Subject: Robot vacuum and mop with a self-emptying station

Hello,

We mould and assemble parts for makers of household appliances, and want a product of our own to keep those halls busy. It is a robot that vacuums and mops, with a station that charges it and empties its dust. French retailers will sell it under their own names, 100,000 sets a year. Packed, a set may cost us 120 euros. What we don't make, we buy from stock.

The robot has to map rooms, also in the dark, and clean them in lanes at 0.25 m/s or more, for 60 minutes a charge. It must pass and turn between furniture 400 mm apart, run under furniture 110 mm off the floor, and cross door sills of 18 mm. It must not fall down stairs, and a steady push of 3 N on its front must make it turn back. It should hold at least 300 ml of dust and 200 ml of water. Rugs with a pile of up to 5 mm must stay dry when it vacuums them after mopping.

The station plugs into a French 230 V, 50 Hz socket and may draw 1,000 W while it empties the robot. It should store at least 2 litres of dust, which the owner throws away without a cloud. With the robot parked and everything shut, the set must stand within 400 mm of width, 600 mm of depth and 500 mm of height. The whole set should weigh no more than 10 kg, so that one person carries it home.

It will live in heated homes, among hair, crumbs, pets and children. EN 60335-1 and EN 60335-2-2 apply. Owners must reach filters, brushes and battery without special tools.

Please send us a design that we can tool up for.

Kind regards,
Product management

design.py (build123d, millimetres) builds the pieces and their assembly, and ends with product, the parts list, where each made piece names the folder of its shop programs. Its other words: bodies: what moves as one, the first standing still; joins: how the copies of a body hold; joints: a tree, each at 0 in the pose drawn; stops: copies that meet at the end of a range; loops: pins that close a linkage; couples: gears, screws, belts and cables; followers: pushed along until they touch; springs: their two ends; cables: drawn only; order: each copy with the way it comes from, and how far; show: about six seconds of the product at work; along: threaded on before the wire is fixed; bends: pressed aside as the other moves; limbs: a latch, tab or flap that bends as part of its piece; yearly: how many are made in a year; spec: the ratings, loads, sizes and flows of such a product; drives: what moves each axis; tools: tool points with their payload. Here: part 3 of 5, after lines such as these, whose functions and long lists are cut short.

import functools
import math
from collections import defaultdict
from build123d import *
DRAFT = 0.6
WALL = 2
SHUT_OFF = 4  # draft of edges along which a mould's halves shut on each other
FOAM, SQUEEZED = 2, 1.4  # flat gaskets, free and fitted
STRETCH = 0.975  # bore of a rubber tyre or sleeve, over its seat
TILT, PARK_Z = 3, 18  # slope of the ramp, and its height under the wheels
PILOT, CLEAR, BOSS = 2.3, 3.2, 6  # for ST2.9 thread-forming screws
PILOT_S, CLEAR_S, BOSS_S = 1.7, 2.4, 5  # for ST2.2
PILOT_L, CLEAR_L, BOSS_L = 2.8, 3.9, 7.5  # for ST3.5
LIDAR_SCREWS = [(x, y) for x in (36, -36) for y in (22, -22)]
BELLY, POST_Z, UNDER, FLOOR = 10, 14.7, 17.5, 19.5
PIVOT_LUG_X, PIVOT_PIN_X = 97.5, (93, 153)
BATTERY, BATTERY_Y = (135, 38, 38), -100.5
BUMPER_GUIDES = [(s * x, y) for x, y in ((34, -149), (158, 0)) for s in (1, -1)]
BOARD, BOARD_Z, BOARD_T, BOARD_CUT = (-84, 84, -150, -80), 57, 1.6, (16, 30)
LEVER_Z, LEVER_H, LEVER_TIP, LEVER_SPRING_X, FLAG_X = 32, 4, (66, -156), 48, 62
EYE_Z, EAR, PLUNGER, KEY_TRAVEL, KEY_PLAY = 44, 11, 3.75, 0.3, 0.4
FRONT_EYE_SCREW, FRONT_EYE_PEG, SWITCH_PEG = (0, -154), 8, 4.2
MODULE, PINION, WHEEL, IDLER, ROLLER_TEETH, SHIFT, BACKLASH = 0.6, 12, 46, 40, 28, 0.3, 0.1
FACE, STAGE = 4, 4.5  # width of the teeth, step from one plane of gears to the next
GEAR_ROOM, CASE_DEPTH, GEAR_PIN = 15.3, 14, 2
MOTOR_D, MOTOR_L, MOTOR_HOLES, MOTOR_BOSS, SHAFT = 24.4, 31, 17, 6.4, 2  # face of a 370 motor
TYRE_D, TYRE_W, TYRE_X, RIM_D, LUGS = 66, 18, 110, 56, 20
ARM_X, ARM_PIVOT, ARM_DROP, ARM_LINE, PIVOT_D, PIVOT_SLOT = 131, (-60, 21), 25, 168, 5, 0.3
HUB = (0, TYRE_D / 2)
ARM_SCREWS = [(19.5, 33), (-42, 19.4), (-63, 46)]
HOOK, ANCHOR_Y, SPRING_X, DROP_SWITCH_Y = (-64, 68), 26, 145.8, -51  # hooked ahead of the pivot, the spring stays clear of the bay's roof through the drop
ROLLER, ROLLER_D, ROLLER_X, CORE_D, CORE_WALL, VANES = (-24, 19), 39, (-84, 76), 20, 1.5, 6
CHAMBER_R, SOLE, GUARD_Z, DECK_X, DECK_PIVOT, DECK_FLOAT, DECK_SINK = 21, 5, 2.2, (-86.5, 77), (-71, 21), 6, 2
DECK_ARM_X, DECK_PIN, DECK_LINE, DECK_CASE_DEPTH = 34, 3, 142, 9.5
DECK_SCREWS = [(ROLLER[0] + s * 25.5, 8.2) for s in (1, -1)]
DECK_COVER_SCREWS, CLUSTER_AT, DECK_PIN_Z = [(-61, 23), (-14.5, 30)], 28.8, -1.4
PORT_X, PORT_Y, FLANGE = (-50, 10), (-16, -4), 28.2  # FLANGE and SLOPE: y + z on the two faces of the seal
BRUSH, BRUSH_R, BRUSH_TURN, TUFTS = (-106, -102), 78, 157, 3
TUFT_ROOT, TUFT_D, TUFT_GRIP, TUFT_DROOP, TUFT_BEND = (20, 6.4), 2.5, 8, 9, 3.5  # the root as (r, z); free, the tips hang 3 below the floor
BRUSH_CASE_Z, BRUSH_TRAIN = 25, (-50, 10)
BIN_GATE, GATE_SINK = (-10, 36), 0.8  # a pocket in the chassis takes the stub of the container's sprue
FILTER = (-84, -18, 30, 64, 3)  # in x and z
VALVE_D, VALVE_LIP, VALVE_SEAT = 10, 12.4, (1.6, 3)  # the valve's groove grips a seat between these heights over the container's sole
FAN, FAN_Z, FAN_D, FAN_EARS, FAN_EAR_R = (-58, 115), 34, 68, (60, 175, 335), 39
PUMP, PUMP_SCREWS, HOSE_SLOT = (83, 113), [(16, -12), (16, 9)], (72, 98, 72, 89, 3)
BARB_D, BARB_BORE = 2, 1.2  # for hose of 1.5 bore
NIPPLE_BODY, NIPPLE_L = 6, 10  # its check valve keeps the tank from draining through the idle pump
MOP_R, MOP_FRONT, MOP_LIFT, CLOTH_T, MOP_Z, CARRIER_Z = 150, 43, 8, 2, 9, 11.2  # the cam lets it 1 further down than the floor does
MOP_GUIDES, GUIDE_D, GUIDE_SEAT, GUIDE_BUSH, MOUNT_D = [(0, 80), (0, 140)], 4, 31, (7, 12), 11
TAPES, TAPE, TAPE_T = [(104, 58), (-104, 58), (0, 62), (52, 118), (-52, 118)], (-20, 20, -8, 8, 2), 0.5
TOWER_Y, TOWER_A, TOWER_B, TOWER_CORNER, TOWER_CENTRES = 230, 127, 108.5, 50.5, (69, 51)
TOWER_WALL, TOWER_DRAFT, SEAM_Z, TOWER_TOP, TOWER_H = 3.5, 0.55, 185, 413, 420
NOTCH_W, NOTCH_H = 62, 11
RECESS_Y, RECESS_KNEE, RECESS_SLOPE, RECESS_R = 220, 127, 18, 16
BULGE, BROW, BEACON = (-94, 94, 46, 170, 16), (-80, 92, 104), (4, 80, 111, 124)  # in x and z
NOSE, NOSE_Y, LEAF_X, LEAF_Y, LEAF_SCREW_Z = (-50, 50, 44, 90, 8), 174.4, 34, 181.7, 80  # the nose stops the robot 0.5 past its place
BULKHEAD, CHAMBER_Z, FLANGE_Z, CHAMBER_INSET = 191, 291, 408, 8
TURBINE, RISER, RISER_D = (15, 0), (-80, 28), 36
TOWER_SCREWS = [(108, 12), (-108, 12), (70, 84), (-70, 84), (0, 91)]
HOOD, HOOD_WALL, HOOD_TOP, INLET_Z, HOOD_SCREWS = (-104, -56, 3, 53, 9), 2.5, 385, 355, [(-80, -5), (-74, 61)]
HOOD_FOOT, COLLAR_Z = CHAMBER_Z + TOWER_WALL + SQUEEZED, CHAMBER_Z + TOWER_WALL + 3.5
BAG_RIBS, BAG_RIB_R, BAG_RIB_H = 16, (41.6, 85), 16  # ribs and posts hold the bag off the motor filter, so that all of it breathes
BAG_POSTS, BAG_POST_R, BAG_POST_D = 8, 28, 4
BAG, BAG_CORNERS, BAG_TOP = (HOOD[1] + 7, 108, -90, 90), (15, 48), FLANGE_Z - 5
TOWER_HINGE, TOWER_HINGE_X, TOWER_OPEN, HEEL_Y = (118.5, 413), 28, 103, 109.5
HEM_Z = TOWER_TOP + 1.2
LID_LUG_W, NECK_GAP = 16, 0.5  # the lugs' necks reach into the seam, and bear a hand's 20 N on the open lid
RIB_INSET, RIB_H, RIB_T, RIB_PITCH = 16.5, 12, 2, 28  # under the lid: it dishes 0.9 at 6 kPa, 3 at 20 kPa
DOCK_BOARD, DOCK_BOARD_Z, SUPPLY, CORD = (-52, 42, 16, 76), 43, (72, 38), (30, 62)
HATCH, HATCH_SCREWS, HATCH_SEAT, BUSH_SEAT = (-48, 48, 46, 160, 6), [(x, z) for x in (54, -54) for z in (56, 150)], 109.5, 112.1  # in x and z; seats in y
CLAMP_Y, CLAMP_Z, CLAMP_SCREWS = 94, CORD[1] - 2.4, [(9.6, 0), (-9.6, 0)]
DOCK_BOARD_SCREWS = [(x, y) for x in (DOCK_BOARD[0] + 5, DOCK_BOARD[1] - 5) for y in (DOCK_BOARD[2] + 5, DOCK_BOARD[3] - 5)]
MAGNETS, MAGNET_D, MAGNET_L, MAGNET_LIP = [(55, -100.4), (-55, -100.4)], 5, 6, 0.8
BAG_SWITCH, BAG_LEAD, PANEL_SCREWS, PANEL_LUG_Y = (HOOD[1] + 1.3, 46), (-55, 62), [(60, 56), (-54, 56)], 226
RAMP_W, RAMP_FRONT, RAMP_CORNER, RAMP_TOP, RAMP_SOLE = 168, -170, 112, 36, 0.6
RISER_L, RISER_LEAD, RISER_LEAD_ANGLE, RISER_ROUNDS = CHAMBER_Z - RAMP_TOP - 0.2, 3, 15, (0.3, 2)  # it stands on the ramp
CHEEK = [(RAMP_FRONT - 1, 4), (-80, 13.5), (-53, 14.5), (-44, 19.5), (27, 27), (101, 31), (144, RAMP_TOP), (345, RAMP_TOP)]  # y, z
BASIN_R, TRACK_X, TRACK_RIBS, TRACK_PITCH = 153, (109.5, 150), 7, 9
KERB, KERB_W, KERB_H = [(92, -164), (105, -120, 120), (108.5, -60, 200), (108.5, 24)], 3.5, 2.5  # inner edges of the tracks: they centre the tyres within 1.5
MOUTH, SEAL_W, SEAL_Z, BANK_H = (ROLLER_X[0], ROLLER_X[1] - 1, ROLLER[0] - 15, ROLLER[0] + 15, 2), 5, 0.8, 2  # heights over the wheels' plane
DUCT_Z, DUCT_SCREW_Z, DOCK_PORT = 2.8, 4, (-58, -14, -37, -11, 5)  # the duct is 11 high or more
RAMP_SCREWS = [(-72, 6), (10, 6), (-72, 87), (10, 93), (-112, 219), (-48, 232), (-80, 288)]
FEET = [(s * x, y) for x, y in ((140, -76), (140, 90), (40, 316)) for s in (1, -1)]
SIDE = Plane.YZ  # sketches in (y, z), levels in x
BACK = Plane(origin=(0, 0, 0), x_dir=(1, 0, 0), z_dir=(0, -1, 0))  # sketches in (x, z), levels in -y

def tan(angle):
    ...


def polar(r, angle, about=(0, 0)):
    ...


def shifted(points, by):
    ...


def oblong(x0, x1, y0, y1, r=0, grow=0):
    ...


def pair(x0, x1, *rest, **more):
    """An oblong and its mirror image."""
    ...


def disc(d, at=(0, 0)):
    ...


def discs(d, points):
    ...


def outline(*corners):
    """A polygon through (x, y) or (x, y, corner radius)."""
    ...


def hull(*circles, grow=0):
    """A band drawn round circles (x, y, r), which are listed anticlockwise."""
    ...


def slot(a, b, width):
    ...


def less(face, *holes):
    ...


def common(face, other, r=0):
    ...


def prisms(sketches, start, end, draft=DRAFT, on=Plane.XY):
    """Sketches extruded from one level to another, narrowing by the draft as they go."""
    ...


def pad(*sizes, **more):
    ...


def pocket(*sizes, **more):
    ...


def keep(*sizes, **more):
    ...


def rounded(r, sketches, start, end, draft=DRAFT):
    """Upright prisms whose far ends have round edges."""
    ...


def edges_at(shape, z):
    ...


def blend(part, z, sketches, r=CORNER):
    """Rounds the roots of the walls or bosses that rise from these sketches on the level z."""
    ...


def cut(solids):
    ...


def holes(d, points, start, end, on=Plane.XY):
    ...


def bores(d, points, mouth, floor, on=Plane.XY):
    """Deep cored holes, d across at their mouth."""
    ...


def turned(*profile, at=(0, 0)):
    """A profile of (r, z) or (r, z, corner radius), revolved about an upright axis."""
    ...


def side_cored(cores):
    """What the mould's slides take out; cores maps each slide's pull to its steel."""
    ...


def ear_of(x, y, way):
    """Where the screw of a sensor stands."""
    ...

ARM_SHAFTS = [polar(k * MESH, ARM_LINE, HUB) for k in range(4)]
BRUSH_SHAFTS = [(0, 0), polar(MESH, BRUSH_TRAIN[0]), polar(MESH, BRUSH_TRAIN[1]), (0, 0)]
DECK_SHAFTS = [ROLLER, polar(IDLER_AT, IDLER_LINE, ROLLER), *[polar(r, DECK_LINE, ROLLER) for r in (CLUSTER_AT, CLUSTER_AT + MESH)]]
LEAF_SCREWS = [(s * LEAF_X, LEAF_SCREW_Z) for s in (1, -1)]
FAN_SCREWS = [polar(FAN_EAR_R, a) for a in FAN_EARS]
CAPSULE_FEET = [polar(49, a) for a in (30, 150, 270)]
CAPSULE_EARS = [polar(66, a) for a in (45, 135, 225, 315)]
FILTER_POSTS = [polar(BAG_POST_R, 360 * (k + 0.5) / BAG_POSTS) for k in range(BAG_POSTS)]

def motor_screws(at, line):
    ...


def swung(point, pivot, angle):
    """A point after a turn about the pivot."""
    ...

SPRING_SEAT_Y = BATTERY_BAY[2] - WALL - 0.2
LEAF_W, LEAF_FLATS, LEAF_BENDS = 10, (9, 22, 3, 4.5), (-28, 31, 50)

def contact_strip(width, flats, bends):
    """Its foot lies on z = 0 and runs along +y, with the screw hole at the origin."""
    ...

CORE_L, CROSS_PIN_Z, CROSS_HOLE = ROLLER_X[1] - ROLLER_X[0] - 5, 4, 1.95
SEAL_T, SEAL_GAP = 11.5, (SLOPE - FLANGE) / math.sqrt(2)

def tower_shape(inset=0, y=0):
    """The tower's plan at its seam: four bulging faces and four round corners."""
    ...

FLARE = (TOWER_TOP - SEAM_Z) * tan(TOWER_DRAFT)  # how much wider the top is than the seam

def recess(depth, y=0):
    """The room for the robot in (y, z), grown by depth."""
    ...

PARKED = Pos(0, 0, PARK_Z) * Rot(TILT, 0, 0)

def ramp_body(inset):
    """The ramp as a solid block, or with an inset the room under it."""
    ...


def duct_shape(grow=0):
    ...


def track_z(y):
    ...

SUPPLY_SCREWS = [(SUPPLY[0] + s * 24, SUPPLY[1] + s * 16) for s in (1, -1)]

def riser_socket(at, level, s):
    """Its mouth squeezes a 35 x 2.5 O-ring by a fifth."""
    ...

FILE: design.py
def make_ramp():
    on_ramp = lambda points: shifted(points, (0, TOWER_Y))
    riser, ground = on_ramp([RISER])[0], Plane(PARKED)
    with BuildPart() as ramp:
        add(ramp_body(0))
        with BuildPart(mode=Mode.SUBTRACT):  # bevel of the front edge
            (y0, z0), (y1, z1) = CHEEK[:2]
            track = Plane((0, RAMP_FRONT, track_z(RAMP_FRONT)), x_dir=(1, 0, 0), z_dir=(0, z0 - z1, y1 - y0))
            pad(oblong(-200, 200, -10, 100), -2.5, 0.3, 0, track)
            pocket(oblong(-RAMP_W - 3, RAMP_W + 3, 0, 300, RAMP_CORNER + 5, grow=1), -2.5, 1, 55, track)
        with BuildPart():  # kerbs
            edge = KERB + [(c[0] - KERB_W, *c[1:]) for c in reversed(KERB)]
            pad([outline(*[(s * c[0], *c[1:]) for c in edge]) for s in (1, -1)], 22, 3, -2)
            crest = [(y, PARK_Z + KERB_H + y * tan(TILT)) for y in (-80, 10)]
            keep(outline((-163, 3), (-163, 4.3), (-150, 7.4), *crest, (23, PARK_Z), (23, 3)), -120, 120, 0, SIDE)
        # a gentle bank round the port shields its seal, and dips again under the roller
        pad(oblong(*MOUTH, grow=SEAL_W + 1.2), BANK_H, -1, -77, ground)
        cut([PARKED * c for c in prisms(outline(*[(ROLLER[0] + y, z) for y, z in ((-5, 0), (5, 0), (14.6, BANK_H + 0.2), (-14.6, BANK_H + 0.2))]), *MOUTH[:2], 0, SIDE)])
        pocket(less(oblong(*MOUTH, grow=SEAL_W + 0.2), oblong(*MOUTH, grow=-0.2)), SEAL_Z, BANK_H + 1, -5, ground)
        with BuildPart(mode=Mode.SUBTRACT):  # hollow underside with ribs, duct and bosses
            add(ramp_body(TOWER_WALL))
            with BuildPart(mode=Mode.SUBTRACT):
                pad(pair(118, 120, -160, 200) + pair(83, 85, -165, 60) + [oblong(-170, 170, y - 1, y + 1) for y in (-136, -100, -64, 20, 125, 185)], RAMP_SOLE, 40, -0.5)
                pocket(duct_shape(18.5), 0, 41)
            with BuildPart(mode=Mode.SUBTRACT):
                pad(duct_shape(2.4), DUCT_Z + SQUEEZED, 40, -DRAFT)
                pad(discs(BOSS_L, RAMP_SCREWS), DUCT_SCREW_Z + WALL, 40, -DRAFT)
                pocket(duct_shape(), DUCT_Z, 41)
            pocket(discs(10, FEET), 3, 40, -DRAFT)
            pad(discs(5.5, FEET), 3, 40)
            add(ramp_body(TOWER_WALL), mode=Mode.INTERSECT)
            pocket(discs(BOSS_L, on_ramp(TOWER_SCREWS)), RAMP_TOP - 12, 40, -DRAFT)
        for x, y in RAMP_SCREWS:
            bores(PILOT_L, [(x, y)], DUCT_SCREW_Z + WALL, (RAMP_TOP if y > BASIN_R else PARK_Z + y * tan(TILT)) - 2.5)
        # ribs across the wheel tracks
        ribs = []
        for y in (-80 - k * TRACK_PITCH for k in range(TRACK_RIBS)):
            edge = RAMP_W - RAMP_CORNER + math.sqrt((RAMP_CORNER - 10) ** 2 - (y - RAMP_FRONT - RAMP_CORNER) ** 2)
            ribs += prisms(pair(TRACK_X[0], min(TRACK_X[1], edge), y - 2.2, y + 2.2), track_z(y) - 0.8, track_z(y) + 0.8, 40)
        add(ribs)
        chock = outline((-9.3, 1.3), (-10.5, 1.3), (-20, -0.3), (-7.9, -0.3))  # holds the parked wheels against slope and charging springs
        add([PARKED * c for s in (1, -1) for c in prisms(chock, s * (TYRE_X - 8), s * (TYRE_X + TYRE_W + 8), 0, SIDE)])
        # inside the tower
        add(riser_socket(riser, RAMP_TOP, 1))
        pocket(oblong(-15, 15, RECESS_Y + 1, RECESS_Y + 7, 1), RAMP_TOP, RAMP_TOP - GATE_SINK, 10)  # for the stub of the recess panel's gate
        pad(discs(BOSS, on_ramp(DOCK_BOARD_SCREWS + SUPPLY_SCREWS)), RAMP_TOP, DOCK_BOARD_Z)
        holes(PILOT, on_ramp(DOCK_BOARD_SCREWS + SUPPLY_SCREWS), RAMP_TOP - 1.5, DOCK_BOARD_Z)
        holes(PILOT_L, on_ramp(TOWER_SCREWS), RAMP_TOP - 11, RAMP_TOP)
        pad([oblong(x - 6, x + 6, PANEL_LUG_Y - 0.2, PANEL_LUG_Y + 3.2) for x, _ in PANEL_SCREWS], RAMP_TOP, PANEL_SCREWS[0][1] + 5)
        pocket([oblong(x - 1.9, x + 1.9, PANEL_LUG_Y - 2, PANEL_LUG_Y + 5) for x, _ in PANEL_SCREWS], PANEL_SCREWS[0][1] - 2, 70, -DRAFT)
        pocket([oblong(*DOCK_PORT), disc(RISER_D - 4, riser)], DUCT_Z, RAMP_TOP, 0)
    return ramp.part


def make_duct_cover():
    with BuildPart() as cover:
        pad(less(duct_shape(17), oblong(-140, -113, 245, 320, 4)), RAMP_SOLE, DUCT_Z, 0)
        pad(discs(11.4, RAMP_SCREWS), DUCT_Z, DUCT_SCREW_Z + WALL, 2)  # cups for the screw heads
        pocket(discs(7.6, RAMP_SCREWS), RAMP_SOLE, DUCT_SCREW_Z, 2)
        pad(less(duct_shape(-0.2), duct_shape(-1.7)), DUCT_Z, DUCT_Z + 1.2, 0)
        holes(CLEAR_L, RAMP_SCREWS, 0, DUCT_SCREW_Z + WALL)
    return cover.part


def make_duct_gasket():
    with BuildPart() as gasket:
        extrude(less(duct_shape(3.8), duct_shape()), FOAM)
    return gasket.part


def make_port_seal():
    with BuildPart() as seal:
        extrude(less(oblong(*MOUTH, grow=SEAL_W), oblong(*MOUTH)), FOAM)
    return seal.part


def lower_body(inset):
    return prisms(tower_shape(inset), SEAM_Z, RAMP_SOLE, -TOWER_DRAFT)


def lower_shell_cores():  # hatch to the board's plugs and the exhaust filter
    return {"+Y": prisms(oblong(*HATCH), -101, -116, -1, BACK) + prisms(discs(PILOT, HATCH_SCREWS), -98, -116, 0, BACK) + prisms(oblong(*HATCH, grow=10), -111, -200, 0, BACK)}


def make_lower_shell(cored=True):
    under = BULKHEAD - TOWER_WALL
    with BuildPart() as shell:
        pad(tower_shape(), SEAM_Z, RAMP_SOLE, -TOWER_DRAFT)
        chamfer(shell.edges().group_by(Axis.Z)[-1], 0.5)
        pad(tower_shape(TOWER_WALL + 0.1), SEAM_Z, BULKHEAD, 2)  # spigot for the upper shell
        pocket(tower_shape(TOWER_WALL), SEAM_Z - TOWER_WALL, 0, -TOWER_DRAFT)
        pocket(tower_shape(2 * TOWER_WALL), SEAM_Z - TOWER_WALL, under, 2)
        pocket(recess(TOWER_WALL, -TOWER_Y), -140, 140, 0, SIDE)
        with BuildPart():  # ribs for the back cover's screws
            pad(pair(HATCH_SCREWS[0][0] - 2.2, HATCH_SCREWS[0][0] + 2.2, 90, 110), HATCH[2], under, -TOWER_DRAFT)
            add(lower_body(1), mode=Mode.INTERSECT)
            cut(lower_body(5))
        # screw wells down to the ramp, and the turbine's seat
        pad(discs(14, TOWER_SCREWS), RAMP_TOP, under, -TOWER_DRAFT)
        pocket(discs(9.5, TOWER_SCREWS), RAMP_TOP + TOWER_WALL, BULKHEAD, -TOWER_DRAFT)
        holes(CLEAR_L, TOWER_SCREWS, RAMP_TOP, RAMP_TOP + TOWER_WALL)
        pad(discs(BOSS_L, shifted(CAPSULE_FEET, TURBINE)), under, under - 8)
        holes(PILOT_L, shifted(CAPSULE_FEET, TURBINE), under - 8, BULKHEAD)
        pocket(exhaust_holes(TURBINE) + [disc(RISER_D + 1, RISER), disc(8, BAG_LEAD)], under, BULKHEAD, 0)
        if cored:
            side_cored(lower_shell_cores())
    return shell.part


def back_cover_cores():
    x, pins = CORD[0], shifted(CLAMP_SCREWS, (CORD[0], CLAMP_Y))
    head, bar = oblong(x - 7.1, x + 7.1, CLAMP_Y + 4, BUSH_SEAT - 4.4), oblong(x - 13, x + 13, CLAMP_Y - 4, CLAMP_Y + 4)
    return {"-Z": prisms(discs(PILOT, pins), CLAMP_Z - 9, CLAMP_Z + 1, 0) + prisms(head, CLAMP_Z - 9, CLAMP_Z + 1) + prisms([head, bar], CLAMP_Z - 9, 0, 0)}


def make_back_cover(cored=True):  # carries the exhaust louvres and the cord
    x = CORD[0]
    with BuildPart() as cover:
        pad(oblong(*HATCH, grow=11), -95, -116, on=BACK)
        cut(lower_body(0))
        pad(pair(HATCH[1] - 2.2, HATCH[1] - 0.2, 75, 150), -109, -103, on=BACK)  # lips locate it
        shelf = [oblong(x + a - 2.7, x + a + 2.7, CLAMP_Z - 6.5, CLAMP_Z - 0.1) for a, _ in CLAMP_SCREWS] + [oblong(x - 9, x + 9, CLAMP_Z - 3.2, CLAMP_Z - 0.1)]
        pad(shelf, 4 - CLAMP_Y, -110, -DRAFT, BACK)  # for the cord clamp
        add(lower_body(-2.5), mode=Mode.INTERSECT)
        pad(discs(7, HATCH_SCREWS), 2.5 - HATCH_SEAT, -HATCH_SEAT, 0, BACK)
        pad(disc(17, CORD), 2 - BUSH_SEAT, -BUSH_SEAT, 0, BACK)
        pad(disc(16, CORD), 2 - BUSH_SEAT, 4.4 - BUSH_SEAT, 0, BACK)
        louvres = [slot((s * 10, z), (s * 42, z), 4) for s in (1, -1) for z in range(90, 162, 9)]
        pocket(louvres + [disc(12, CORD)] + discs(CLEAR, HATCH_SCREWS), -104, -116, -DRAFT, BACK)
        if cored:
            side_cored(back_cover_cores())
    return cover.part


def make_cord_clamp():  # squeezes the cord's sheath from 6 to 4.8
    with BuildPart() as clamp:
        pad(slot(*CLAMP_SCREWS, 7), 0, 3)
        pad(oblong(-6.2, 6.2, -3, 3), 3, 7.5)
        pocket(outline((-3.5, 0), (3.5, 0), (3.3, 4.7, 1), (-3.3, 4.7, 1)), -5, 5, 0, BACK)
        holes(CLEAR, CLAMP_SCREWS, 0, 3)
    return clamp.part


def exhaust_holes(at):
    return [disc(14, at)] + [disc(19, polar(36, a, at)) for a in range(0, 360, 60)]


def notch_shape(grow=0):
    half, low = NOTCH_W / 2 + grow, TOWER_TOP - NOTCH_H - grow
    return outline((-half - 0.3, TOWER_TOP + 1), (-half + 3, low, 4 + grow), (half - 3, low, 4 + grow), (half + 0.3, TOWER_TOP + 1))


def make_upper_shell():
    with BuildPart() as shell:
        pad(tower_shape(), SEAM_Z, TOWER_TOP, -TOWER_DRAFT)
        chamfer(shell.edges().group_by(Axis.Z)[0], 0.5)
        pocket(tower_shape(TOWER_WALL), SEAM_Z, TOWER_TOP, -TOWER_DRAFT)
        pocket(tower_shape(1.6 - FLARE), TOWER_TOP, FLANGE_Z)  # rebate for the bag chamber
        pocket(notch_shape(), 90, 120, 0, BACK)
        pocket(pair(TOWER_HINGE_X - 4.4, TOWER_HINGE_X + 2.4, 90, 120), FLANGE_Z - 0.5, TOWER_H, -SHUT_OFF)  # hinge lugs
    return shell.part


def hinge_cores(d, start, length=13):
    return {pull: prisms(disc(d, TOWER_HINGE), s * start, s * (start + length + 1), 0, SIDE) + prisms(disc(5, TOWER_HINGE), s * (start + length), s * 220, 0, SIDE) for pull, s in (("+X", 1), ("-X", -1))}

def bag_chamber_cores():
    return hinge_cores(3.2, TOWER_HINGE_X - 5)


def make_bag_chamber(cored=True):
    floor, top, (hy, hz) = CHAMBER_Z + TOWER_WALL, FLANGE_Z + TOWER_WALL, TOWER_HINGE
    switch_screw = ear_of(*BAG_SWITCH, 90)
    with BuildPart() as chamber:
        add(rounded(1.5 * TOWER_WALL, tower_shape(CHAMBER_INSET), FLANGE_Z, CHAMBER_Z))
        pad(tower_shape(1.8 - FLARE), FLANGE_Z, top)
        blend(chamber, FLANGE_Z, tower_shape(CHAMBER_INSET))
        with BuildPart():  # scoop behind the finger notch
            pad(notch_shape(2.5), 90, 120, 0, BACK)
            keep(tower_shape(TOWER_WALL - FLARE + 0.2), FLANGE_Z, 390)
        cut(rounded(TOWER_WALL / 2, tower_shape(CHAMBER_INSET + TOWER_WALL), top, floor))
        with BuildPart(mode=Mode.SUBTRACT):
            pad(notch_shape(), 90, 120, 0, BACK)
            pocket(tower_shape(CHAMBER_INSET - 0.6), 395, TOWER_H, 1)
        with BuildPart():  # hinge lugs
            pad(pair(TOWER_HINGE_X - 4, TOWER_HINGE_X + 2, 100.5, 130), FLANGE_Z, TOWER_H)
            neck = [(hy - 3.5, HEM_Z - NECK_GAP), (104, HEM_Z - NECK_GAP), (101, top)]
            keep(outline((100, FLANGE_Z), (hy + 4, FLANGE_Z), (hy + 3.9, hz + 3.6, 3), (hy - 3.4, hz + 3.6, 2.5), *neck, (100, top)), -60, 60, 0, SIDE)
        add(riser_socket(RISER, CHAMBER_Z, -1))
        pad(discs(BOSS_L, HOOD_SCREWS), floor, floor + SQUEEZED, 0)
        pad(discs(BOSS_L, HOOD_SCREWS), CHAMBER_Z, CHAMBER_Z - 7.5)
        holes(PILOT_L, HOOD_SCREWS, CHAMBER_Z - 6, HOOD_FOOT)
        pad(disc(BOSS, switch_screw), floor, floor + 6.5)
        holes(PILOT_S, [switch_screw], CHAMBER_Z, floor + 5)
        holes(PILOT_S, [polar(SWITCH_PEG, 90, BAG_SWITCH)], CHAMBER_Z, CHAMBER_Z + WALL)
        add(turned((40.2, floor), (42.4, floor), (42.2, floor + 6), (40.4, floor + 6), at=TURBINE))  # fence for the motor filter
        with BuildPart():  # the bag lies on these, and its air runs between them
            pad([slot(*[polar(r, 360 * (k + 0.5) / BAG_RIBS, TURBINE) for r in BAG_RIB_R], RIB_T) for k in range(BAG_RIBS)], floor, floor + BAG_RIB_H)
            pad(discs(BAG_POST_D, shifted(FILTER_POSTS, TURBINE)), floor, floor + BAG_RIB_H)
            keep(oblong(*BAG, grow=-3), floor, floor + BAG_RIB_H)
        bars = [(y, math.sqrt(22 ** 2 - y * y)) for y in range(-20, 21, 5)]  # slots too narrow for a child's finger
        grille = [Pos(*TURBINE) * slot((s * 2.6, y), (s * x, y), 2.8) for y, x in bars for s in (1, -1)]
        pocket(grille + [disc(RISER_D - 4, RISER), disc(2.4, BAG_SWITCH)] + discs(CLEAR_L, shifted(CAPSULE_EARS, TURBINE)), CHAMBER_Z, floor, 0)
        holes(MAGNET_D + 0.1, MAGNETS, FLANGE_Z, top - MAGNET_LIP)  # the magnets go in from below, and pull against a lip
        holes(MAGNET_D - 1.5, MAGNETS, FLANGE_Z, top)
        if cored:
            side_cored(bag_chamber_cores())
    return chamber.part


def inlet_hood_cores():
    return {"+X": prisms(disc(28, (RISER[1], INLET_Z)), HOOD[1] - 6, 60, 0, SIDE)}


def hood_shape(inset=0):
    x0, x1, y0, y1, r = HOOD
    return outline((x0 + inset, y0 + inset, r - inset), (x1 - inset, y0 + inset), (x1 - inset, y1 - inset), (x0 + inset, y1 - inset, r - inset))


def make_inlet_hood(cored=True):  # turns the air from the riser into the bag, whose collar slides between its rails
    _, x1, y0, y1, _ = HOOD
    with BuildPart() as hood:
        add(rounded(1.5 * HOOD_WALL, hood_shape(), HOOD_FOOT, HOOD_TOP))
        pad(oblong(x1 - 2, x1 + 5.6, y0 + 0.5, y1 - 0.5), HOOD_FOOT, INLET_Z - 21)
        pocket([oblong(x1 + 0.2, x1 + 2.4, y0 + 4, y1 - 4), oblong(x1 + 1, x1 + 9, y0 + 8, y1 - 8)], COLLAR_Z, HOOD_TOP, -DRAFT)
        pad([slot(p, (p[0], RISER[1]), 10) for p in HOOD_SCREWS], HOOD_FOOT, HOOD_FOOT + TOWER_WALL, 0)
        with BuildPart(mode=Mode.SUBTRACT) as room:
            pad(hood_shape(HOOD_WALL), HOOD_FOOT, HOOD_TOP - HOOD_WALL)
            fillet(room.edges() - edges_at(room, HOOD_FOOT), HOOD_WALL / 2)
        holes(CLEAR_L, HOOD_SCREWS, HOOD_FOOT, HOOD_FOOT + TOWER_WALL)
        pocket(oblong(x1 + 0.3, x1 + 2.3, BAG_SWITCH[1] - 2, BAG_SWITCH[1] + 2), HOOD_FOOT, COLLAR_Z, 0)  # for the collar's tab
        if cored:
            side_cored(inlet_hood_cores())
    return hood.part


def make_hood_gasket():
    with BuildPart() as gasket:
        extrude(less(hood_shape(), hood_shape(5)), FOAM)
    return gasket.part


def make_bag_seal():  # squeezed to 1.7
    with BuildPart() as seal:
        extrude(less(disc(40), disc(28)), 2.5)
    return seal.part


def tower_lid_cores():
    return hinge_cores(2.97, TOWER_HINGE_X + 1, LID_LUG_W + 2)


def make_tower_lid(cored=True):
    hem, under, (hy, hz), flange = HEM_Z, TOWER_H - TOWER_WALL, TOWER_HINGE, FLANGE_Z + TOWER_WALL
    heel = [swung((HEEL_Y, z), TOWER_HINGE, TOWER_OPEN) for z in (hz - 7.5, hz - 11)]  # as it lies on the tower's back, turned shut
    with BuildPart() as lid:
        pad(tower_shape(-FLARE), hem, TOWER_H, 2)
        fillet(lid.edges().group_by(Axis.Z)[-1], 2)
        pad(oblong(-NOTCH_W / 2, NOTCH_W / 2, -TOWER_B - FLARE - 2, -100, 2.5), hem, under, 8)  # lip over the finger notch
        with BuildPart():  # hinge lugs, whose heels hold the open lid past upright
            pad(pair(TOWER_HINGE_X + 2.2, TOWER_HINGE_X + 2.2 + LID_LUG_W, 101, 140), hz - 8, TOWER_H)
            neck = [(106, hem), (107, TOWER_TOP + NECK_GAP), (110.5, TOWER_TOP + NECK_GAP, 3)]
            keep(outline((100, hem), *neck, (hy - 3.6, hz - 3.6, 1.5), (hy + 2, hz - 3.6), *heel, (hy + 1.8, hz + 3.6, 3), (106, TOWER_H - 0.3), (100, TOWER_H - 0.3)), -60, 60, 0, SIDE)
        pocket(tower_shape(TOWER_WALL - FLARE), hem, under, 2)
        with BuildPart():  # ribs bear the suction
            pad([less(tower_shape(RIB_INSET), tower_shape(RIB_INSET + RIB_T)), disc(5.6)], under, under - RIB_H)
            with BuildPart():
                lines = [(k * RIB_PITCH - RIB_T / 2, k * RIB_PITCH + RIB_T / 2) for k in range(-3, 4)]
                pad([oblong(*x, -120, 120) for x in lines] + [oblong(-130, 130, *y) for y in lines[1:-1]], under, under - RIB_H)
                keep(tower_shape(RIB_INSET + RIB_T / 2), under, under - RIB_H, 0)
        with BuildPart():  # a land hands it to the bag chamber's flange
            pad(less(tower_shape(3.4), tower_shape(3.4 + RIB_T)), under, flange)
            pocket([oblong(-MAGNETS[0][0], MAGNETS[0][0], -120, 0)] + pair(TOWER_HINGE_X - 5, TOWER_HINGE_X + 3, 90, 120), under, flange, -DRAFT)
        pad(discs(MAGNET_D + 2.8, MAGNETS), under, flange)
        bores(MAGNET_D + 0.2, MAGNETS, flange, flange + 0.1 + MAGNET_L)
        if cored:
            side_cored(tower_lid_cores())
    return lid.part


def make_lid_gasket():
    """Hangs from z = 0, round the lid's ribs. Its thin lip leans outward: 4 N shut it, and the suction presses it tight."""
    with BuildPart() as gasket:
        pad(tower_shape(RIB_INSET - 3), 0, -2, 0)
        pad(tower_shape(RIB_INSET - 3), -2, -5.5, -55)
        pocket(tower_shape(RIB_INSET - 1.4), -2, -5.5, -55)
        pocket(tower_shape(RIB_INSET), 0, -2, 0)
    return gasket.part


def beacon_shape(grow=0):
    x0, x1, z0, z1 = BEACON
    return outline((x0 - grow, z1 + grow, 2 + grow), (x0 - grow, z0 - grow, 9 + grow), (x1 + grow, z0 - grow, 5 + grow), (x1 + grow, z1 + grow, 1 + grow))


BULGE_Y, BROW_Y = RECESS_Y - 9, RECESS_Y - 13


def panel_body(depth):
    """All of the tower that lies more than depth behind the face of the recess."""
    x0, x1, z = BROW
    with BuildPart() as body:
        pad(oblong(-140, 140, 100, RECESS_Y + 8), RAMP_TOP, SEAM_Z, 0)
        pocket(recess(depth), -150, 150, 0, SIDE)
        pad(oblong(*BULGE, grow=-3 - depth / 2), -BULGE_Y - depth, -RECESS_Y - 5, -30, BACK)
        pad(outline((x0 + depth / 2, 170), (x0 + depth / 2, z + 14, 12), (x0 + 50, z + depth / 2, 80), (x1 - 3 - depth / 2, z + depth / 2, 9), (x1 - 3 - depth / 2, 170)), -BROW_Y - depth, -BULGE_Y - depth - 0.5, -20, BACK)
        pad(oblong(*NOSE, grow=-depth), -NOSE_Y - depth, -RECESS_Y - 5, -2, BACK)
        if depth:
            fillet(body.faces().filter_by(BACK).sort_by_distance((0, NOSE_Y, NOSE[2]))[0].edges(), depth / 2)
    return body.part


BEACON_SCREW, BEACON_PEG = ((BEACON[0] + BEACON[1]) / 2, 98), 18


def make_recess_panel():
    beacon_posts = shifted([(0, 0), (BEACON_PEG, 0)], BEACON_SCREW)
    with BuildPart() as panel:
        add(panel_body(0))
        pad(pair(TOWER_A - 3, 135, RAMP_TOP - 5, 150), 1.5 - RECESS_Y, -RECESS_Y - 2, -10, BACK)  # raised border
        cut(panel_body(TOWER_WALL - 0.05))
        keep(tower_shape(0, TOWER_Y), SEAM_Z, RAMP_TOP, -TOWER_DRAFT)
        pocket(beacon_shape(), 1 - BROW_Y, -BROW_Y - 4, 0, BACK)
        pocket([slot((s * 79, z), (s * 85, z), 1.8) for s in (1, -1) for z in range(62, 92, 5)], 1 - BULGE_Y, -BULGE_Y - 1, 0, BACK)
        # bosses and contact windows
        pocket(pair(LEAF_X - 6, LEAF_X + 6, 48, 72, 1), -NOSE_Y, -NOSE_Y - TOWER_WALL, 0, BACK)
        pad([oblong(x + s * (LEAF_W / 2 + 0.1), x + s * (LEAF_W / 2 + 2), z - 3, z + 5) for x, z in LEAF_SCREWS for s in (1, -1)], -NOSE_Y - 2, -LEAF_Y - 1.5, on=BACK)  # keep the springs straight
        pad(discs(BOSS, LEAF_SCREWS), -NOSE_Y - 2, -LEAF_Y, on=BACK)
        holes(PILOT, LEAF_SCREWS, -NOSE_Y - 2, -LEAF_Y, BACK)
        pad(discs(BOSS_L, PANEL_SCREWS), -BULGE_Y - 2, -PANEL_LUG_Y, on=BACK)
        holes(PILOT_L, PANEL_SCREWS, -BULGE_Y - 2, -PANEL_LUG_Y, BACK)
        pad(discs(BOSS, beacon_posts), -BULGE_Y - 2, -RECESS_Y, on=BACK)
        holes(PILOT_S, beacon_posts, -BULGE_Y - 2, -RECESS_Y, BACK)
    return panel.part


def make_beacon_window():
    """Its z runs from the brow's face out of the tower."""
    with BuildPart() as window:
        extrude(beacon_shape(0.02), -2.5)
    return window.part


def make_charging_spring():
    return contact_strip(LEAF_W, LEAF_FLATS, LEAF_BENDS)


CAPSULE_H = CHAMBER_Z - BULKHEAD


def make_turbine_capsule():
    t, h = TOWER_WALL, CAPSULE_H
    with BuildPart() as capsule:
        add(turned((0, 0), (59, 0, 3), (60, h - t), (71, h - t), (71, h), (57, h), (56, t), (24.6, t), (24.4, 12), (22.1, 12), (22, t), (0, t)))
        pad(discs(BOSS_L, CAPSULE_EARS), h - t, h - 11)
        holes(PILOT_L, CAPSULE_EARS, h - 11, h)
        pocket(exhaust_holes((0, 0)) + discs(CLEAR_L, CAPSULE_FEET), 0, t, 0)
    return capsule.part


def make_turbine_foot():
    with BuildPart() as foot:
        add(turned((8, 0), (22, 0), (22, 9), (15 * STRETCH, 9), (15 * STRETCH, 3), (8, 3)))
    return foot.part


def make_turbine_collar():
    with BuildPart() as collar:
        add(turned((24, 0), (53 * STRETCH, 0), (53 * STRETCH, -9), (56.8, -9), (56.9, 5), (29, 5), (27.8, 6), (27.2, 6), (26, 5), (24, 5)))  # the bead seals under the bag chamber
    return collar.part


def make_riser():
    """Both ends have the lead-in of ISO 3601-2 for their O-rings."""
    r = RISER_D / 2
    end = [(r - WALL, 0), (r - RISER_LEAD * tan(RISER_LEAD_ANGLE), 0, RISER_ROUNDS[0]), (r, RISER_LEAD, RISER_ROUNDS[1])]
    with BuildPart() as riser:
        add(turned(*end, *[(x, RISER_L - z, *round_) for x, z, *round_ in reversed(end)]))
    return riser.part


def make_motor_filter():
    with BuildPart() as foam:
        extrude(less(disc(83), *discs(BAG_POST_D, FILTER_POSTS)), 6)
    return foam.part


def make_exhaust_filter():
    with BuildPart() as foam:
        extrude(less(disc(124), disc(14), *discs(8, CAPSULE_FEET)), 6)
    return foam.part


def make_station_board():
    with BuildPart() as board:
        extrude(oblong(*DOCK_BOARD), BOARD_T)
        holes(CLEAR, DOCK_BOARD_SCREWS, 0, BOARD_T)
    return board.part


# ---------------------------------------------------------------- springs and bought parts
WHEEL_SPRING_Y, WHEEL_SPRING_TENSION = HOOK[0] + 5, 1.5  # front end of its coils; initial tension in N
LEVER_SEAT_Y = BUMPER_GUIDES[0][1] + 2
SPRINGS = {  # wire, outside diameter, active coils, free length, fitted length
    "wheel": (0.6, 5.2, 70, 51, round(ANCHOR_Y - WHEEL_SPRING_Y, 1)),  # its hooks reach on to horn and anchor: 7.5 N at the tyre, which leaves weight for the mop; 4 N when dropped
    "bumper": (0.5, 5.9, 12, 30, round(SPRING_SEAT_Y - LEVER_SEAT_Y, 1)),  # the bumper trips at 2 N
    "mop": (0.55, 9, 6, 34, round(GUIDE_SEAT - CARRIER_Z - WALL, 1))}


def tube(outer, bore, length):
    with BuildPart() as part:
        extrude(less(disc(outer), disc(bore)), length)
    return part.part


def peg(d, length):
    with BuildPart() as part:
        extrude(disc(d), length)
    return part.part


def coil(name):
    wire, outer, _, _, fitted = SPRINGS[name]
    return tube(outer, outer - 2 * wire, fitted)


def make_wheel_spring():
    return coil("wheel")


def make_bumper_spring():
    return coil("bumper")


def make_mop_spring():
    return coil("mop")


def pan_screw(d, length, head, high, tip):
    with BuildPart() as screw:
        add(turned((0, -length), (tip[0] / 2, -length), (d / 2, tip[1] - length), (d / 2, 0), (head / 2, 0), (head / 2, high / 2), (head * 0.3, high), (0, high)))
        pocket([oblong(-d / 2, d / 2, -0.3, 0.3), oblong(-0.3, 0.3, -d / 2, d / 2)], high, high / 2, 0)
    return screw.part


def tapping_screw(d, length):
    return pan_screw(d, length, round(1.9 * d, 1), round(0.83 * d, 1), (0.2 * d, 0.8 * d))


def dowel(d, length):
    with BuildPart() as pin:
        extrude(disc(d), length)
        chamfer(pin.edges().filter_by(GeomType.CIRCLE), d / 10)
    return pin.part


def motor_can(d, length, socket=False):
    """Its face is z = 0, with two M3 holes; the shaft points along +z."""
    with BuildPart() as can:
        add(turned((0, -length), (d / 2, -length, 0.8), (d / 2, 0, 1), (MOTOR_BOSS / 2, 0), (MOTOR_BOSS / 2, 1.6), (0, 1.6)))
        if socket:  # of the encoder board
            pad(oblong(-d / 2 - 3, 0, -4, 4), -length, 5 - length, 0)
        holes(SHAFT + 0.05, [(0, 0)], -length, 2)
        holes(3, motor_screws((0, 0), 0), -4, 0)
    return can.part


def motor_rotor(length, shaft, magnet=(3.5, 2)):
    with BuildPart() as rotor:
        pad(disc(SHAFT), -length - 1, shaft, 0)
        pad(disc(magnet[0]), -length - magnet[1], -length - 0.1, 0)
    return rotor.part


def lift_motor():
    with BuildPart() as motor:
        pad(oblong(-6, 6, -5, 5), -11, 0, 0)
        pad(common(disc(12), oblong(-7, 7, -5, 5)), -24, -11, 0)
        holes(3.05, [(0, 0)], -8, 0)
    return motor.part


def lift_motor_shaft():
    with BuildPart() as shaft:
        pad(disc(3), -7.9, 7, 0)
        pocket(oblong(-2, 2, 1, 2), 0.2, 7, 0)
    return shaft.part


def fan_housing():
    with BuildPart() as fan:
        add(turned((0, 0), (FAN_D / 2, 0, 2), (FAN_D / 2, 20, 4), (18, 20), (18, 26, 1), (0, 26)))
        pad(oblong(-42, 0, -33, -13), 2, 18, 0)
        pad([slot(p, (0, 0), 8) for p in FAN_SCREWS], 0, WALL, 0)
        pocket([disc(FAN_D - 5), oblong(-43, 0, -31, -15)], 3.5, 16.5, 0)
        pocket([disc(32)] + discs(CLEAR, FAN_SCREWS), 0, 3.5, 0)
        holes(3.05, [(0, 0)], 16, 25)
    return fan.part


def impeller(d, high, shaft, blades):
    """Its back plate stands on z = 0, the blades hang under it."""
    with BuildPart() as wheel:
        extrude(disc(d), 1.5)
        pad([outline(polar(d / 5, a), polar(d / 2 - 1, a + 40), polar(d / 2 - 1, a + 43), polar(d / 5, a + 8)) for a in range(0, 360, 360 // blades)], 0, -high, 0)
        pad(disc(shaft[0]), 0, shaft[1], 0)
    return wheel.part


def lidar_base():
    with BuildPart() as base:
        pad(hull((0, 0, 32), (50, 0, 13)), -6, 3, 0)
        pad(disc(MOTOR_D, (50, 0)), -17, -6, 0)
        pad([slot(p, (0, 0), 8) for p in LIDAR_SCREWS], -WALL, 0, 0)
        holes(BOSS + 0.6, LIDAR_SCREWS, 0, 5)
        holes(BOSS + 0.6, LIDAR_SCREWS, -7, -WALL)
        holes(CLEAR, LIDAR_SCREWS, -WALL, 0)
        holes(25.1, [(0, 0)], -4, 4)
    return base.part


def lidar_head():
    with BuildPart() as head:
        add(turned((0, -3.9), (12.5, -3.9), (12.5, 4.5), (31, 4.5), (31, 29, 2), (0, 29)))
        holes(7, [(-11, 18.5), (11, 18.5)], 22, 35, BACK)  # laser and camera
    return head.part


def battery():
    length, width, high = BATTERY
    with BuildPart() as pack:
        pad(oblong(-width / 2, width / 2, 0, high, 9), -length / 2, length / 2, 0, SIDE)
    return pack.part


def battery_socket():
    """Snaps up through the roof at z = 0."""
    with BuildPart() as socket:
        pad(oblong(-5.5, 5.5, -8.5, 8.5), 0, -8, 0)
        pad(oblong(-4.5, 4.5, -7.5, 7.5), 0, 5, 0)
        pad(outline((-8, WALL + 0.05), (8, WALL + 0.05), (7.4, 5), (-7.4, 5)), -2, 2, 0, SIDE)
        pocket(oblong(-3.5, 3.5, -6.5, 6.5), -8, 3, 0)
    return socket.part


def battery_plug():
    with BuildPart() as plug:
        pad(oblong(-3.52, 3.52, -6.52, 6.52), 0, -8, 0)
        pad(oblong(-4.5, 4.5, -7, 7), -8, -16, 0)
    return plug.part


def bristle_tuft():
    """Along z from its root."""
    length = (BRUSH_R - TUFT_ROOT[0]) / math.cos(math.radians(TUFT_DROOP - TUFT_BEND))
    with BuildPart() as tuft:
        pad(disc(TUFT_D - 0.06), 0, TUFT_GRIP + 2, 0)
        for splay in (-2.4, 0, 2.4):
            pad(disc(1.3), 0, length - TUFT_GRIP, 0, Plane(Pos(0, splay / 6, TUFT_GRIP) * Rot(-splay, -TUFT_BEND, 0)))
    return tuft.part


def tape():
    with BuildPart() as patch:
        extrude(oblong(*TAPE), TAPE_T)
    return patch.part


def pump():
    with BuildPart() as unit:
        pad(oblong(-11, 11, -19, 0, 3), 0, 20, 0)
        pad(disc(19, (0, 10)), 0, -21, 0, BACK)
        pad([slot(p, (0, p[1]), 8) for p in PUMP_SCREWS], 0, WALL, 0)
        pad(discs(BARB_D, [(-6, 6), (6, 6)]), 19, 23, 0, BACK)
        holes(BARB_BORE, [(-6, 6), (6, 6)], 12, 23, BACK)
        holes(CLEAR_S, PUMP_SCREWS, 0, WALL)
    return unit.part


def with_ear(peg_at=None):
    """The lug by which a sensor is screwed down on z = 0, and the peg that keeps its aim."""
    pad(slot((2, 0), (EAR, 0), 6), 0, WALL, 0)
    holes(CLEAR_S, [(EAR, 0)], 0, WALL)
    if peg_at is not None:
        pad(disc(PILOT_S - 0.1, (peg_at, 0)), -1.8, 0, 0)


def cliff_sensor():
    """It looks outward by 35 degrees: the front pair sees the floor 22 ahead of the caster."""
    face = Plane(Pos(-1.8, 0, BELLY + 3 - FLOOR) * Rot(0, 35, 0))
    with BuildPart() as sensor:
        pad(oblong(-4, 4, -6, 6, 1), BELLY + 1 - FLOOR, 5, 0)
        pocket(oblong(-8, 8, -8, 8), 0, -6, 0, face)
        holes(3.2, [(0, -2.6), (0, 2.6)], 0, 2, face)
        with_ear()
    return sensor.part


def carpet_sensor():
    with BuildPart() as sensor:
        pad(disc(14), BELLY + 0.5 - FLOOR, 6, 0)
        with_ear()
    return sensor.part


def hall_sensor():
    with BuildPart() as sensor:
        pad(oblong(-5, 5, -3, 1), 0, 14, 0)
        with_ear(0)
    return sensor.part


def light_gate():
    with BuildPart() as gate:
        pad(oblong(-3, 3, -6, 6), 0, LEVER_Z + LEVER_H + 1 - FLOOR, 0)
        pocket(oblong(-4, 4, -2.5, 2.5), LEVER_Z - 1 - FLOOR, 30, 0)
        with_ear(0)
    return gate.part


def micro_switch():
    with BuildPart() as switch:
        pad(oblong(-4, 7.5, -3, 3), 0, 6, 0)
        pad(disc(1.8), -PLUNGER, 0, 0)
        with_ear(SWITCH_PEG)
    return switch.part


def turret_switch():
    with BuildPart() as switch:
        pad(oblong(-5, 5, -4, 4), 0, 6.5, 0)
        with_ear(0)
        holes(2.5, [(0, 4)], -4, 2, BACK)
    return switch.part


def infrared_eye():
    with BuildPart() as eye:
        pad(oblong(-7, 7, -2.5, 4), 0, 10, 0)
        holes(3.2, [(-3, 5), (3, 5)], -5, -2, BACK)
        with_ear(0)
    return eye.part


def front_eye():
    with BuildPart() as eye:
        pad(oblong(-14, 14, -11.5, -4.5), 0, 12, 0)
        pad(oblong(-3, FRONT_EYE_PEG + 3, -6, 3, 1), 0, WALL, 0)
        pad(disc(PILOT - 0.1, (FRONT_EYE_PEG, 0)), -3, 0, 0)
        holes(5, [(-8, 6), (0, 6), (8, 6)], 9, 12, BACK)
        holes(CLEAR, [(0, 0)], 0, WALL)
    return eye.part


def speaker():
    with BuildPart() as box:
        pad(oblong(-14, 7.5, -3, 7, 2), 0, 36, 0)
        holes(18, [(-3, 24)], 1.5, 4, BACK)
        with_ear(0)
    return box.part


def tact_switch():
    with BuildPart() as switch:
        pad(oblong(-3, 3, -3, 3), 0, 3.5, 0)
        holes(3.6, [(0, 0)], 2.5 - KEY_TRAVEL, 3.5)
    return switch.part


def dust_filter():
    x0, x1, z0, z1, _ = FILTER
    with BuildPart() as frame:
        pad(oblong(*FILTER, grow=0.04), 0, 11, 0)
        pad(oblong(*FILTER, grow=3), -1.1, 0, 0)
        for first, (start, end) in ((3, (-1.1, 10)), (6, (0, 11))):  # pleats
            pocket([oblong(x, x + 2.4, z0 + 2, z1 - 2) for x in range(x0 + first, x1 - 4, 6)], start, end, 0)
    return frame.part


def water_valve():
    (low, high), lip, neck = VALVE_SEAT, VALVE_LIP / 2, VALVE_D / 2 + 0.3
    with BuildPart() as valve:
        add(turned((3.5, 0.2), (neck, 0.2), (lip, 0.7), (lip, low), (neck, low), (neck, high), (7, high), (7, high + 1), (4, 5), (1.7, 5), (1.7, 1.8)))
    return valve.part


def water_elbow():
    with BuildPart() as elbow:
        add(turned((0, -6.2), (4, -6.2), (4, -WALL), (2.9, -WALL), (2.9, 0.05), (3.4, 0.05), (2, 1.4), (2, 6), (1.5, 7), (0, 7)))
        pad(disc(BARB_D, (0, -4.2)), 0, 9, 0, SIDE)
        holes(1.5, [(0, 0)], -5, 7)
        holes(BARB_BORE, [(0, -4.2)], 0, 9, SIDE)
    return elbow.part


def pipe_cap():
    with BuildPart() as cap:
        add(turned((0, -2), (2, -2), (2, 0), (1.7, 0), (1.7, 5), (0, 5)))
    return cap.part


def hose_nipple():
    r, bore = BARB_D / 2, BARB_BORE / 2
    with BuildPart() as nipple:
        add(turned((bore, -5), (1.4, -5), (1.53, -4), (1.53, 0), (2, 0), (2, NIPPLE_BODY), (r - 0.1, NIPPLE_BODY), (r - 0.1, NIPPLE_L - 2), (r + 0.1, NIPPLE_L - 2), (r - 0.2, NIPPLE_L), (bore, NIPPLE_L)))
    return nipple.part


TURBINE_H = CAPSULE_H - TOWER_WALL - 8


def turbine():
    with BuildPart() as motor:
        add(turned((0, 0), (15, 0), (15, 10), (35, 12, 4), (35, 52), (53, 55, 3), (53, TURBINE_H, 2), (18, TURBINE_H), (18, TURBINE_H - 2), (50, TURBINE_H - 2), (50, 60), (4.03, 60), (4.03, 4), (0, 4)))
        holes(9, [polar(43, a) for a in range(0, 360, 45)], 50, 61)
    return motor.part


def power_supply():
    with BuildPart() as unit:
        pad(oblong(-19, 19, -31, 31, 2), 0, 28, 0)
        pad([slot((s * 24, s * 16), (0, s * 16), 8) for s in (1, -1)], 0, WALL, 0)
        holes(CLEAR, [(x - SUPPLY[0], y - SUPPLY[1]) for x, y in SUPPLY_SCREWS], 0, WALL)
    return unit.part


def dust_bag():
    floor, x, (x0, x1, y0, y1), (near, far) = CHAMBER_Z + TOWER_WALL, HOOD[1], BAG, BAG_CORNERS
    with BuildPart() as bag:
        pad(outline((x0, y0, near), (x1, y0, far), (x1, y1, far), (x0, y1, near)), floor + BAG_RIB_H + 0.5, BAG_TOP, 0)
        fillet(bag.edges().filter_by(Plane.XY), 10)
        offset(amount=-0.6, mode=Mode.SUBTRACT)
        top = FLANGE_Z - 6
        lean = (top - COLLAR_Z) * tan(DRAFT)
        pad(outline((x + 0.5, COLLAR_Z), (x + 2.35, COLLAR_Z), (x + 2.35 + lean, top), (x + 0.5 + lean, top)), -HOOD[2] - 4.2, 4.2 - HOOD[3], 0, BACK)  # card collar
        pad(oblong(x + 0.5, x + 2.2, BAG_SWITCH[1] - 1.5, BAG_SWITCH[1] + 1.5), CHAMBER_Z + PLUNGER, COLLAR_Z, 0)  # its tab presses the bag switch
        pad(disc(32, (RISER[1], INLET_Z + 1)), x + 2, x + 7.4, 0, SIDE)
        holes(28, [(RISER[1], INLET_Z)], x, x + 12, SIDE)
    return bag.part


def cord_bush():
    with BuildPart() as bush:
        add(turned((2.8, -7), (5.6, -7), (6.7, -4.5), (6, -4.5), (6, 0), (8, 0), (8, 2), (4.5, 12), (3, 12)))
    return bush.part


def mains_plug():
    with BuildPart() as plug:  # CEE 7/17
        add(turned((0, 0), (5, 0), (7, 16), (15, 30), (18.3, 32), (18.3, 42), (0, 42)))
        pad(discs(4.8, [(-9.5, 0), (9.5, 0)]), 42, 61, 0)
    return plug.part


def o_ring():
    with BuildPart() as ring:
        Torus(18.75, 1.25)
    return ring.part


def rubber_foot():
    with BuildPart() as foot:
        add(turned((0, -3), (4.2, -3), (5, 0), (0, 0)))
    return foot.part


def beacon():
    with BuildPart() as module:
        pad(oblong(-26, 26, -5, 24, 2), 0, -BOARD_T, 0, BACK)
        pad(discs(5, [(x, 19) for x in (-18, 0, 18)]), 0, 8, 0, BACK)
        pad(disc(PILOT_S - 0.1, (BEACON_PEG, 0)), 0, 3, 0, BACK)
        holes(CLEAR_S, [(0, 0)], 0, -BOARD_T, BACK)
    return module.part


# ---------------------------------------------------------------- assembly, in the order of work
WORLD, TOWER = Location(), Pos(0, TOWER_Y, 0)
ACROSS, FLIP, FACING = Location(SIDE), Rot(180, 0, 0), Location(BACK)
UP, DOWN, LEFT, RIGHT, FORE, AFT = (0, 0, 1), (0, 0, -1), (1, 0, 0), (-1, 0, 0), (0, -1, 0), (0, 1, 0)
places, bodies, joins, joints, couples, stops, springs, drives, followers, limbs = defaultdict(list), defaultdict(list, station=[]), [], [], [], [], [], [], [], []


def spot(frame, *point):
    return [round(v, 3) for v in (frame * Pos(*point)).position]


def way(frame, direction):
    return [round(v, 6) for v in (frame * Pos(*direction)).position - frame.position]


class Bench:
    """A sub-assembly: it places copies in its frame, and notes their body and the order of work."""

    def __init__(self, name, frame, body):
        self.name, self.frame, self.body, self.steps = name, frame, body, []

    def copy(self, piece, at=WORLD, body=None):
        places[piece].append(self.frame * at)
        bodies[body or self.body].append(f"{piece}-{len(places[piece])}")
        return bodies[body or self.body][-1]

    def step(self, names, come=UP, travel=80, **how):
        self.steps.append({"put": list(names), **(how or {"from": way(self.frame, come), "travel": travel})})

    def put(self, piece, at=WORLD, come=UP, travel=80, body=None, **join):
        name = self.copy(piece, at, body)
        self.step([name], come, travel)
        joins.extend([name, other, kind] for kind, other in join.items())
        return name

    def unit(self, fixed, moving, at, body, come=UP, travel=80):
        names = [self.copy(fixed, at), self.copy(moving, at, body)]
        self.step(names, come, travel)
        return names

    def screws(self, size, points, level, come=UP, on=WORLD, body=None):
        turn = Location(Plane((0, 0, 0), z_dir=come))
        self.step([self.copy(f"Screw {size}", on * Pos(*p, level) * turn, body) for p in points], way(on, come), 25)

    def sensors(self, piece, spots, level=FLOOR):
        names = [self.copy(piece, Pos(x, y, level) * Rot(0, 0, turn)) for x, y, turn in spots]
        self.step(names)
        self.screws("2.2x6.5", [ear_of(*s) for s in spots], level + WALL)

    def take(self, other, come=UP, travel=90):
        self.steps.append({"group": other.name, "steps": other.steps})
        self.step(["@" + other.name], come, travel)

    def joint(self, name, point, axis, on=None, kind="hinge", **more):
        joints.append({"name": name, "type": kind, "on": on or self.body, "moves": more.pop("moves", name), "at": spot(self.frame, *point), "axis": way(self.frame, axis), **more})


def gear_train(bench, output, driven, shafts, gears, s=1):
    """Meshes gears back from the output. gears: piece, body, level, teeth toward the output, teeth toward the motor. s = -1: the mirrored side."""
    phase, (last, count), names = 0, driven, []
    for (piece, body, level, small, large), a, b in zip(gears, shafts, shafts[1:]):
        line = math.degrees(math.atan2(b[1] - a[1], b[0] - a[0]))
        phase = line + 180 + 180 / small - (phase - line) * count / small
        names.append(bench.copy(piece, Pos(*b, s * level) * Rot(0, 0, phase) * (WORLD if s > 0 else FLIP), body))
        bench.joint(body, (*b, s * (level + 2)), UP)
        couples.append({"follows": body, "drive": output, "ratio": -count / small, "between": [names[-1], last]})
        output, last, count = body, names[-1], large
    return names


def three_stages(name):
    return [("Cluster gear", f"{name} slow gear", 0.5, PINION, WHEEL), ("Cluster gear", f"{name} fast gear", 0.5 + STAGE, PINION, WHEEL), ("Motor pinion", f"{name} rotor", 0.5 + 2 * STAGE, PINION, 0)]


def wheel_arm(side, s):
    arm, wheel, out, back = f"{side} arm", f"{side} wheel", (0, 0, s), (0, 0, -s)
    b = Bench(arm, PARKED * Pos(s * ARM_X, 0, 0) * ACROSS, arm)
    at = lambda point, level, turn=0: Pos(*point, s * level) * Rot(0, 0, turn) * (WORLD if s > 0 else FLIP)
    b.joint(arm, (*ARM_PIVOT, -s * 9), DOWN, "robot", range=[0, ARM_DROP], lifted=True, after={"drive.slide": DRIVE})
    b.joint(wheel, (*HUB, -s * 6), UP)
    case = b.put(f"{side.title()} arm case")
    hub = Bench(wheel, b.frame, wheel)
    rim = hub.put("Wheel rim", at(HUB, TYRE_X - ARM_X))
    tyre = hub.put("Tyre", at(HUB, TYRE_X - ARM_X), out, press=rim)
    axle = hub.put("Axle", at(HUB, 0), back)
    # the axle's head stands on the anvil for all three pressings: the first bearing by its inner ring, the second by both rings at once, then the gear
    first = [hub.copy("Wheel bearing", at(HUB, -12), arm), hub.copy("Wheel bearing inner ring", at(HUB, -12))]
    hub.step(first, out)
    b.take(hub, back)
    second = b.unit("Wheel bearing", "Wheel bearing inner ring", at(HUB, -6), wheel, out)
    gear = b.put("Output gear", at(HUB, 0.5), out, body=wheel, press=axle)
    for outer, inner in (first, second):
        joins.extend([[outer, case, "press"], [inner, axle, "press"]])
    motor = b.unit("Wheel motor", "Wheel motor rotor", at(ARM_SHAFTS[3], -WALL, ARM_LINE), f"{wheel} rotor", back)
    b.screws("M3x5", motor_screws(ARM_SHAFTS[3], ARM_LINE), 0, out)
    for length, shaft in zip((18, 16), ARM_SHAFTS[1:]):
        b.put(f"Pin 2x{length}", at(shaft, CASE_DEPTH + 1 - length), out, press=case)
    train = gear_train(b, wheel, (gear, WHEEL), ARM_SHAFTS, three_stages(wheel), s)
    for name in train:
        b.step([name], out)
    joins.append([train[-1], motor[1], "press"])
    cover = b.put(f"{side.title()} arm cover", come=out)
    b.screws("2.2x9.5", ARM_SCREWS, s * (CASE_DEPTH + WALL), out)
    b.put("Pin 5x60", at(ARM_PIVOT, PIVOT_PIN_X[0] - ARM_X), out, press=case)
    stops.extend([{"joint": arm, "at": 0, "between": [case, "Chassis-1"]}, {"joint": arm, "at": ARM_DROP, "between": [cover, "Chassis-1"]}])
    drives.append({"joint": wheel, "by": motor, "rated": 0.15, "peak": 0.6, "speed": 520})  # 56:1 from 4,900 rpm: 0.3 m/s
    return b

def brush_deck():
    b = Bench("brush deck", PARKED, "brush deck")
    along = lambda x: Pos(x, *ROLLER) * ACROSS
    b.joint("brush deck", (0, *DECK_PIVOT), LEFT, "robot", range=[-DECK_SINK, DECK_FLOAT], holds_by="load")  # it lies on the floor by its weight
    b.joint("roller", (0, *ROLLER), LEFT)
    deck = b.put("Brush deck")
    for s in (1, -1):
        b.put("Pin 3x10", Pos(s * (DECK_ARM_X + 3.6) - 5, *DECK_PIVOT) * ACROSS, (s, 0, 0), 20, press=deck)
    middle = sum(PORT_Y) / 2
    b.put("Inlet seal", Pos(0, middle, FLANGE - middle) * Rot(-45, 0, 0) * Pos(0, 0, (SEAL_GAP - SEAL_T) / 2), glue=deck)
    roller = Bench("roller", PARKED, "roller")
    core = roller.put("Roller core", along(ROLLER_X[0] + 3))
    roller.put("Pin 2x20", along(ROLLER_X[1] - 2 - CROSS_PIN_Z) * Pos(-CORE_D / 2, 0, 0) * ACROSS, AFT, 30, press=core)
    roller.put("Roller sleeve", along(ROLLER_X[0] + 3), LEFT, 170, press=core)
    roller.put("Roller drive cap", along(ROLLER_X[1] - 2), LEFT, press=core)
    roller.put("Roller idler cap", along(ROLLER_X[0] + 3) * FLIP, RIGHT, press=core)
    roller.put("Roller bush", along(DECK_X[0] - 2.1), RIGHT, body="brush deck")
    b.take(roller, DOWN)
    box = Bench("roller drive", PARKED * Pos(DECK_X[1] + WALL, 0, 0) * ACROSS, "brush deck")
    case = box.put("Roller gear case")
    motor = box.unit("Roller motor", "Roller motor rotor", Pos(*DECK_SHAFTS[3], -WALL) * Rot(0, 0, DECK_LINE), "roller rotor", DOWN)
    box.screws("M3x5", motor_screws(DECK_SHAFTS[3], DECK_LINE), 0)
    for shaft in DECK_SHAFTS[1:3]:  # pins and teeth are greased
        box.put("Pin 2x12", Pos(*shaft, DECK_PIN_Z), press=case)
    gear = box.put("Roller gear", Pos(*ROLLER, 0.5), body="roller")
    train = gear_train(box, "roller", (gear, ROLLER_TEETH), DECK_SHAFTS, [("Idler gear", "roller idler", 0.5, IDLER, IDLER), ("Cluster gear", "roller fast gear", 0.5, PINION, WHEEL), ("Motor pinion", "roller rotor", 0.5 + STAGE, PINION, 0)])
    for name in train:
        box.step([name])
    joins.append([train[-1], motor[1], "press"])
    box.put("Roller gear cover")
    box.screws("2.2x9.5", DECK_COVER_SCREWS, DECK_CASE_DEPTH + 1.4)
    b.take(box, LEFT)
    b.screws("2.2x9.5", DECK_SCREWS, DECK_X[1] + WALL, on=ACROSS)
    b.put("Roller guard", come=DOWN, snap=deck)
    stops.extend([{"joint": "brush deck", "at": -DECK_SINK, "between": [deck, "Bottom cover-1"]}, {"joint": "brush deck", "at": DECK_FLOAT, "between": [deck, "Chassis-1"]}])
    drives.append({"joint": "roller", "by": motor, "rated": 0.05, "peak": 0.2, "speed": 7200})  # 8.9:1 from 10,700 rpm
    return b


def side_brush_drive():
    b = Bench("side brush drive", PARKED * Pos(*BRUSH, BRUSH_CASE_Z), "robot")
    b.joint("side brush", (0, 0, -6), UP)
    case = b.put("Brush gear case")
    axle = b.put("Axle", Rot(0, 0, BRUSH_TURN), DOWN, body="side brush")
    gear = b.put("Output gear", Pos(0, 0, 0.5), body="side brush", press=axle)
    for length, shaft in zip((18, 16), BRUSH_SHAFTS[1:]):
        b.put(f"Pin 2x{length}", Pos(*shaft, CASE_DEPTH + 1 - length), press=case)
    *clusters, pinion = gear_train(b, "side brush", (gear, WHEEL), BRUSH_SHAFTS, three_stages("side brush"))
    for name in clusters:
        b.step([name])
    top = Bench("side brush motor", b.frame, "robot")
    top.put("Brush gear cover")
    motor = top.unit("Flat motor", "Flat motor rotor", Pos(0, 0, CASE_DEPTH + WALL) * Rot(0, 0, BRUSH_TRAIN[1]) * FLIP, "side brush rotor")
    top.screws("M3x5", motor_screws((0, 0), BRUSH_TRAIN[1]), CASE_DEPTH, DOWN)
    top.step([pinion], DOWN)
    joins.append([pinion, motor[1], "press"])
    b.take(top)
    drives.append({"joint": "side brush", "by": motor, "rated": 0.05, "peak": 0.25, "speed": 900})  # 56:1 from 8,400 rpm
    return b, axle
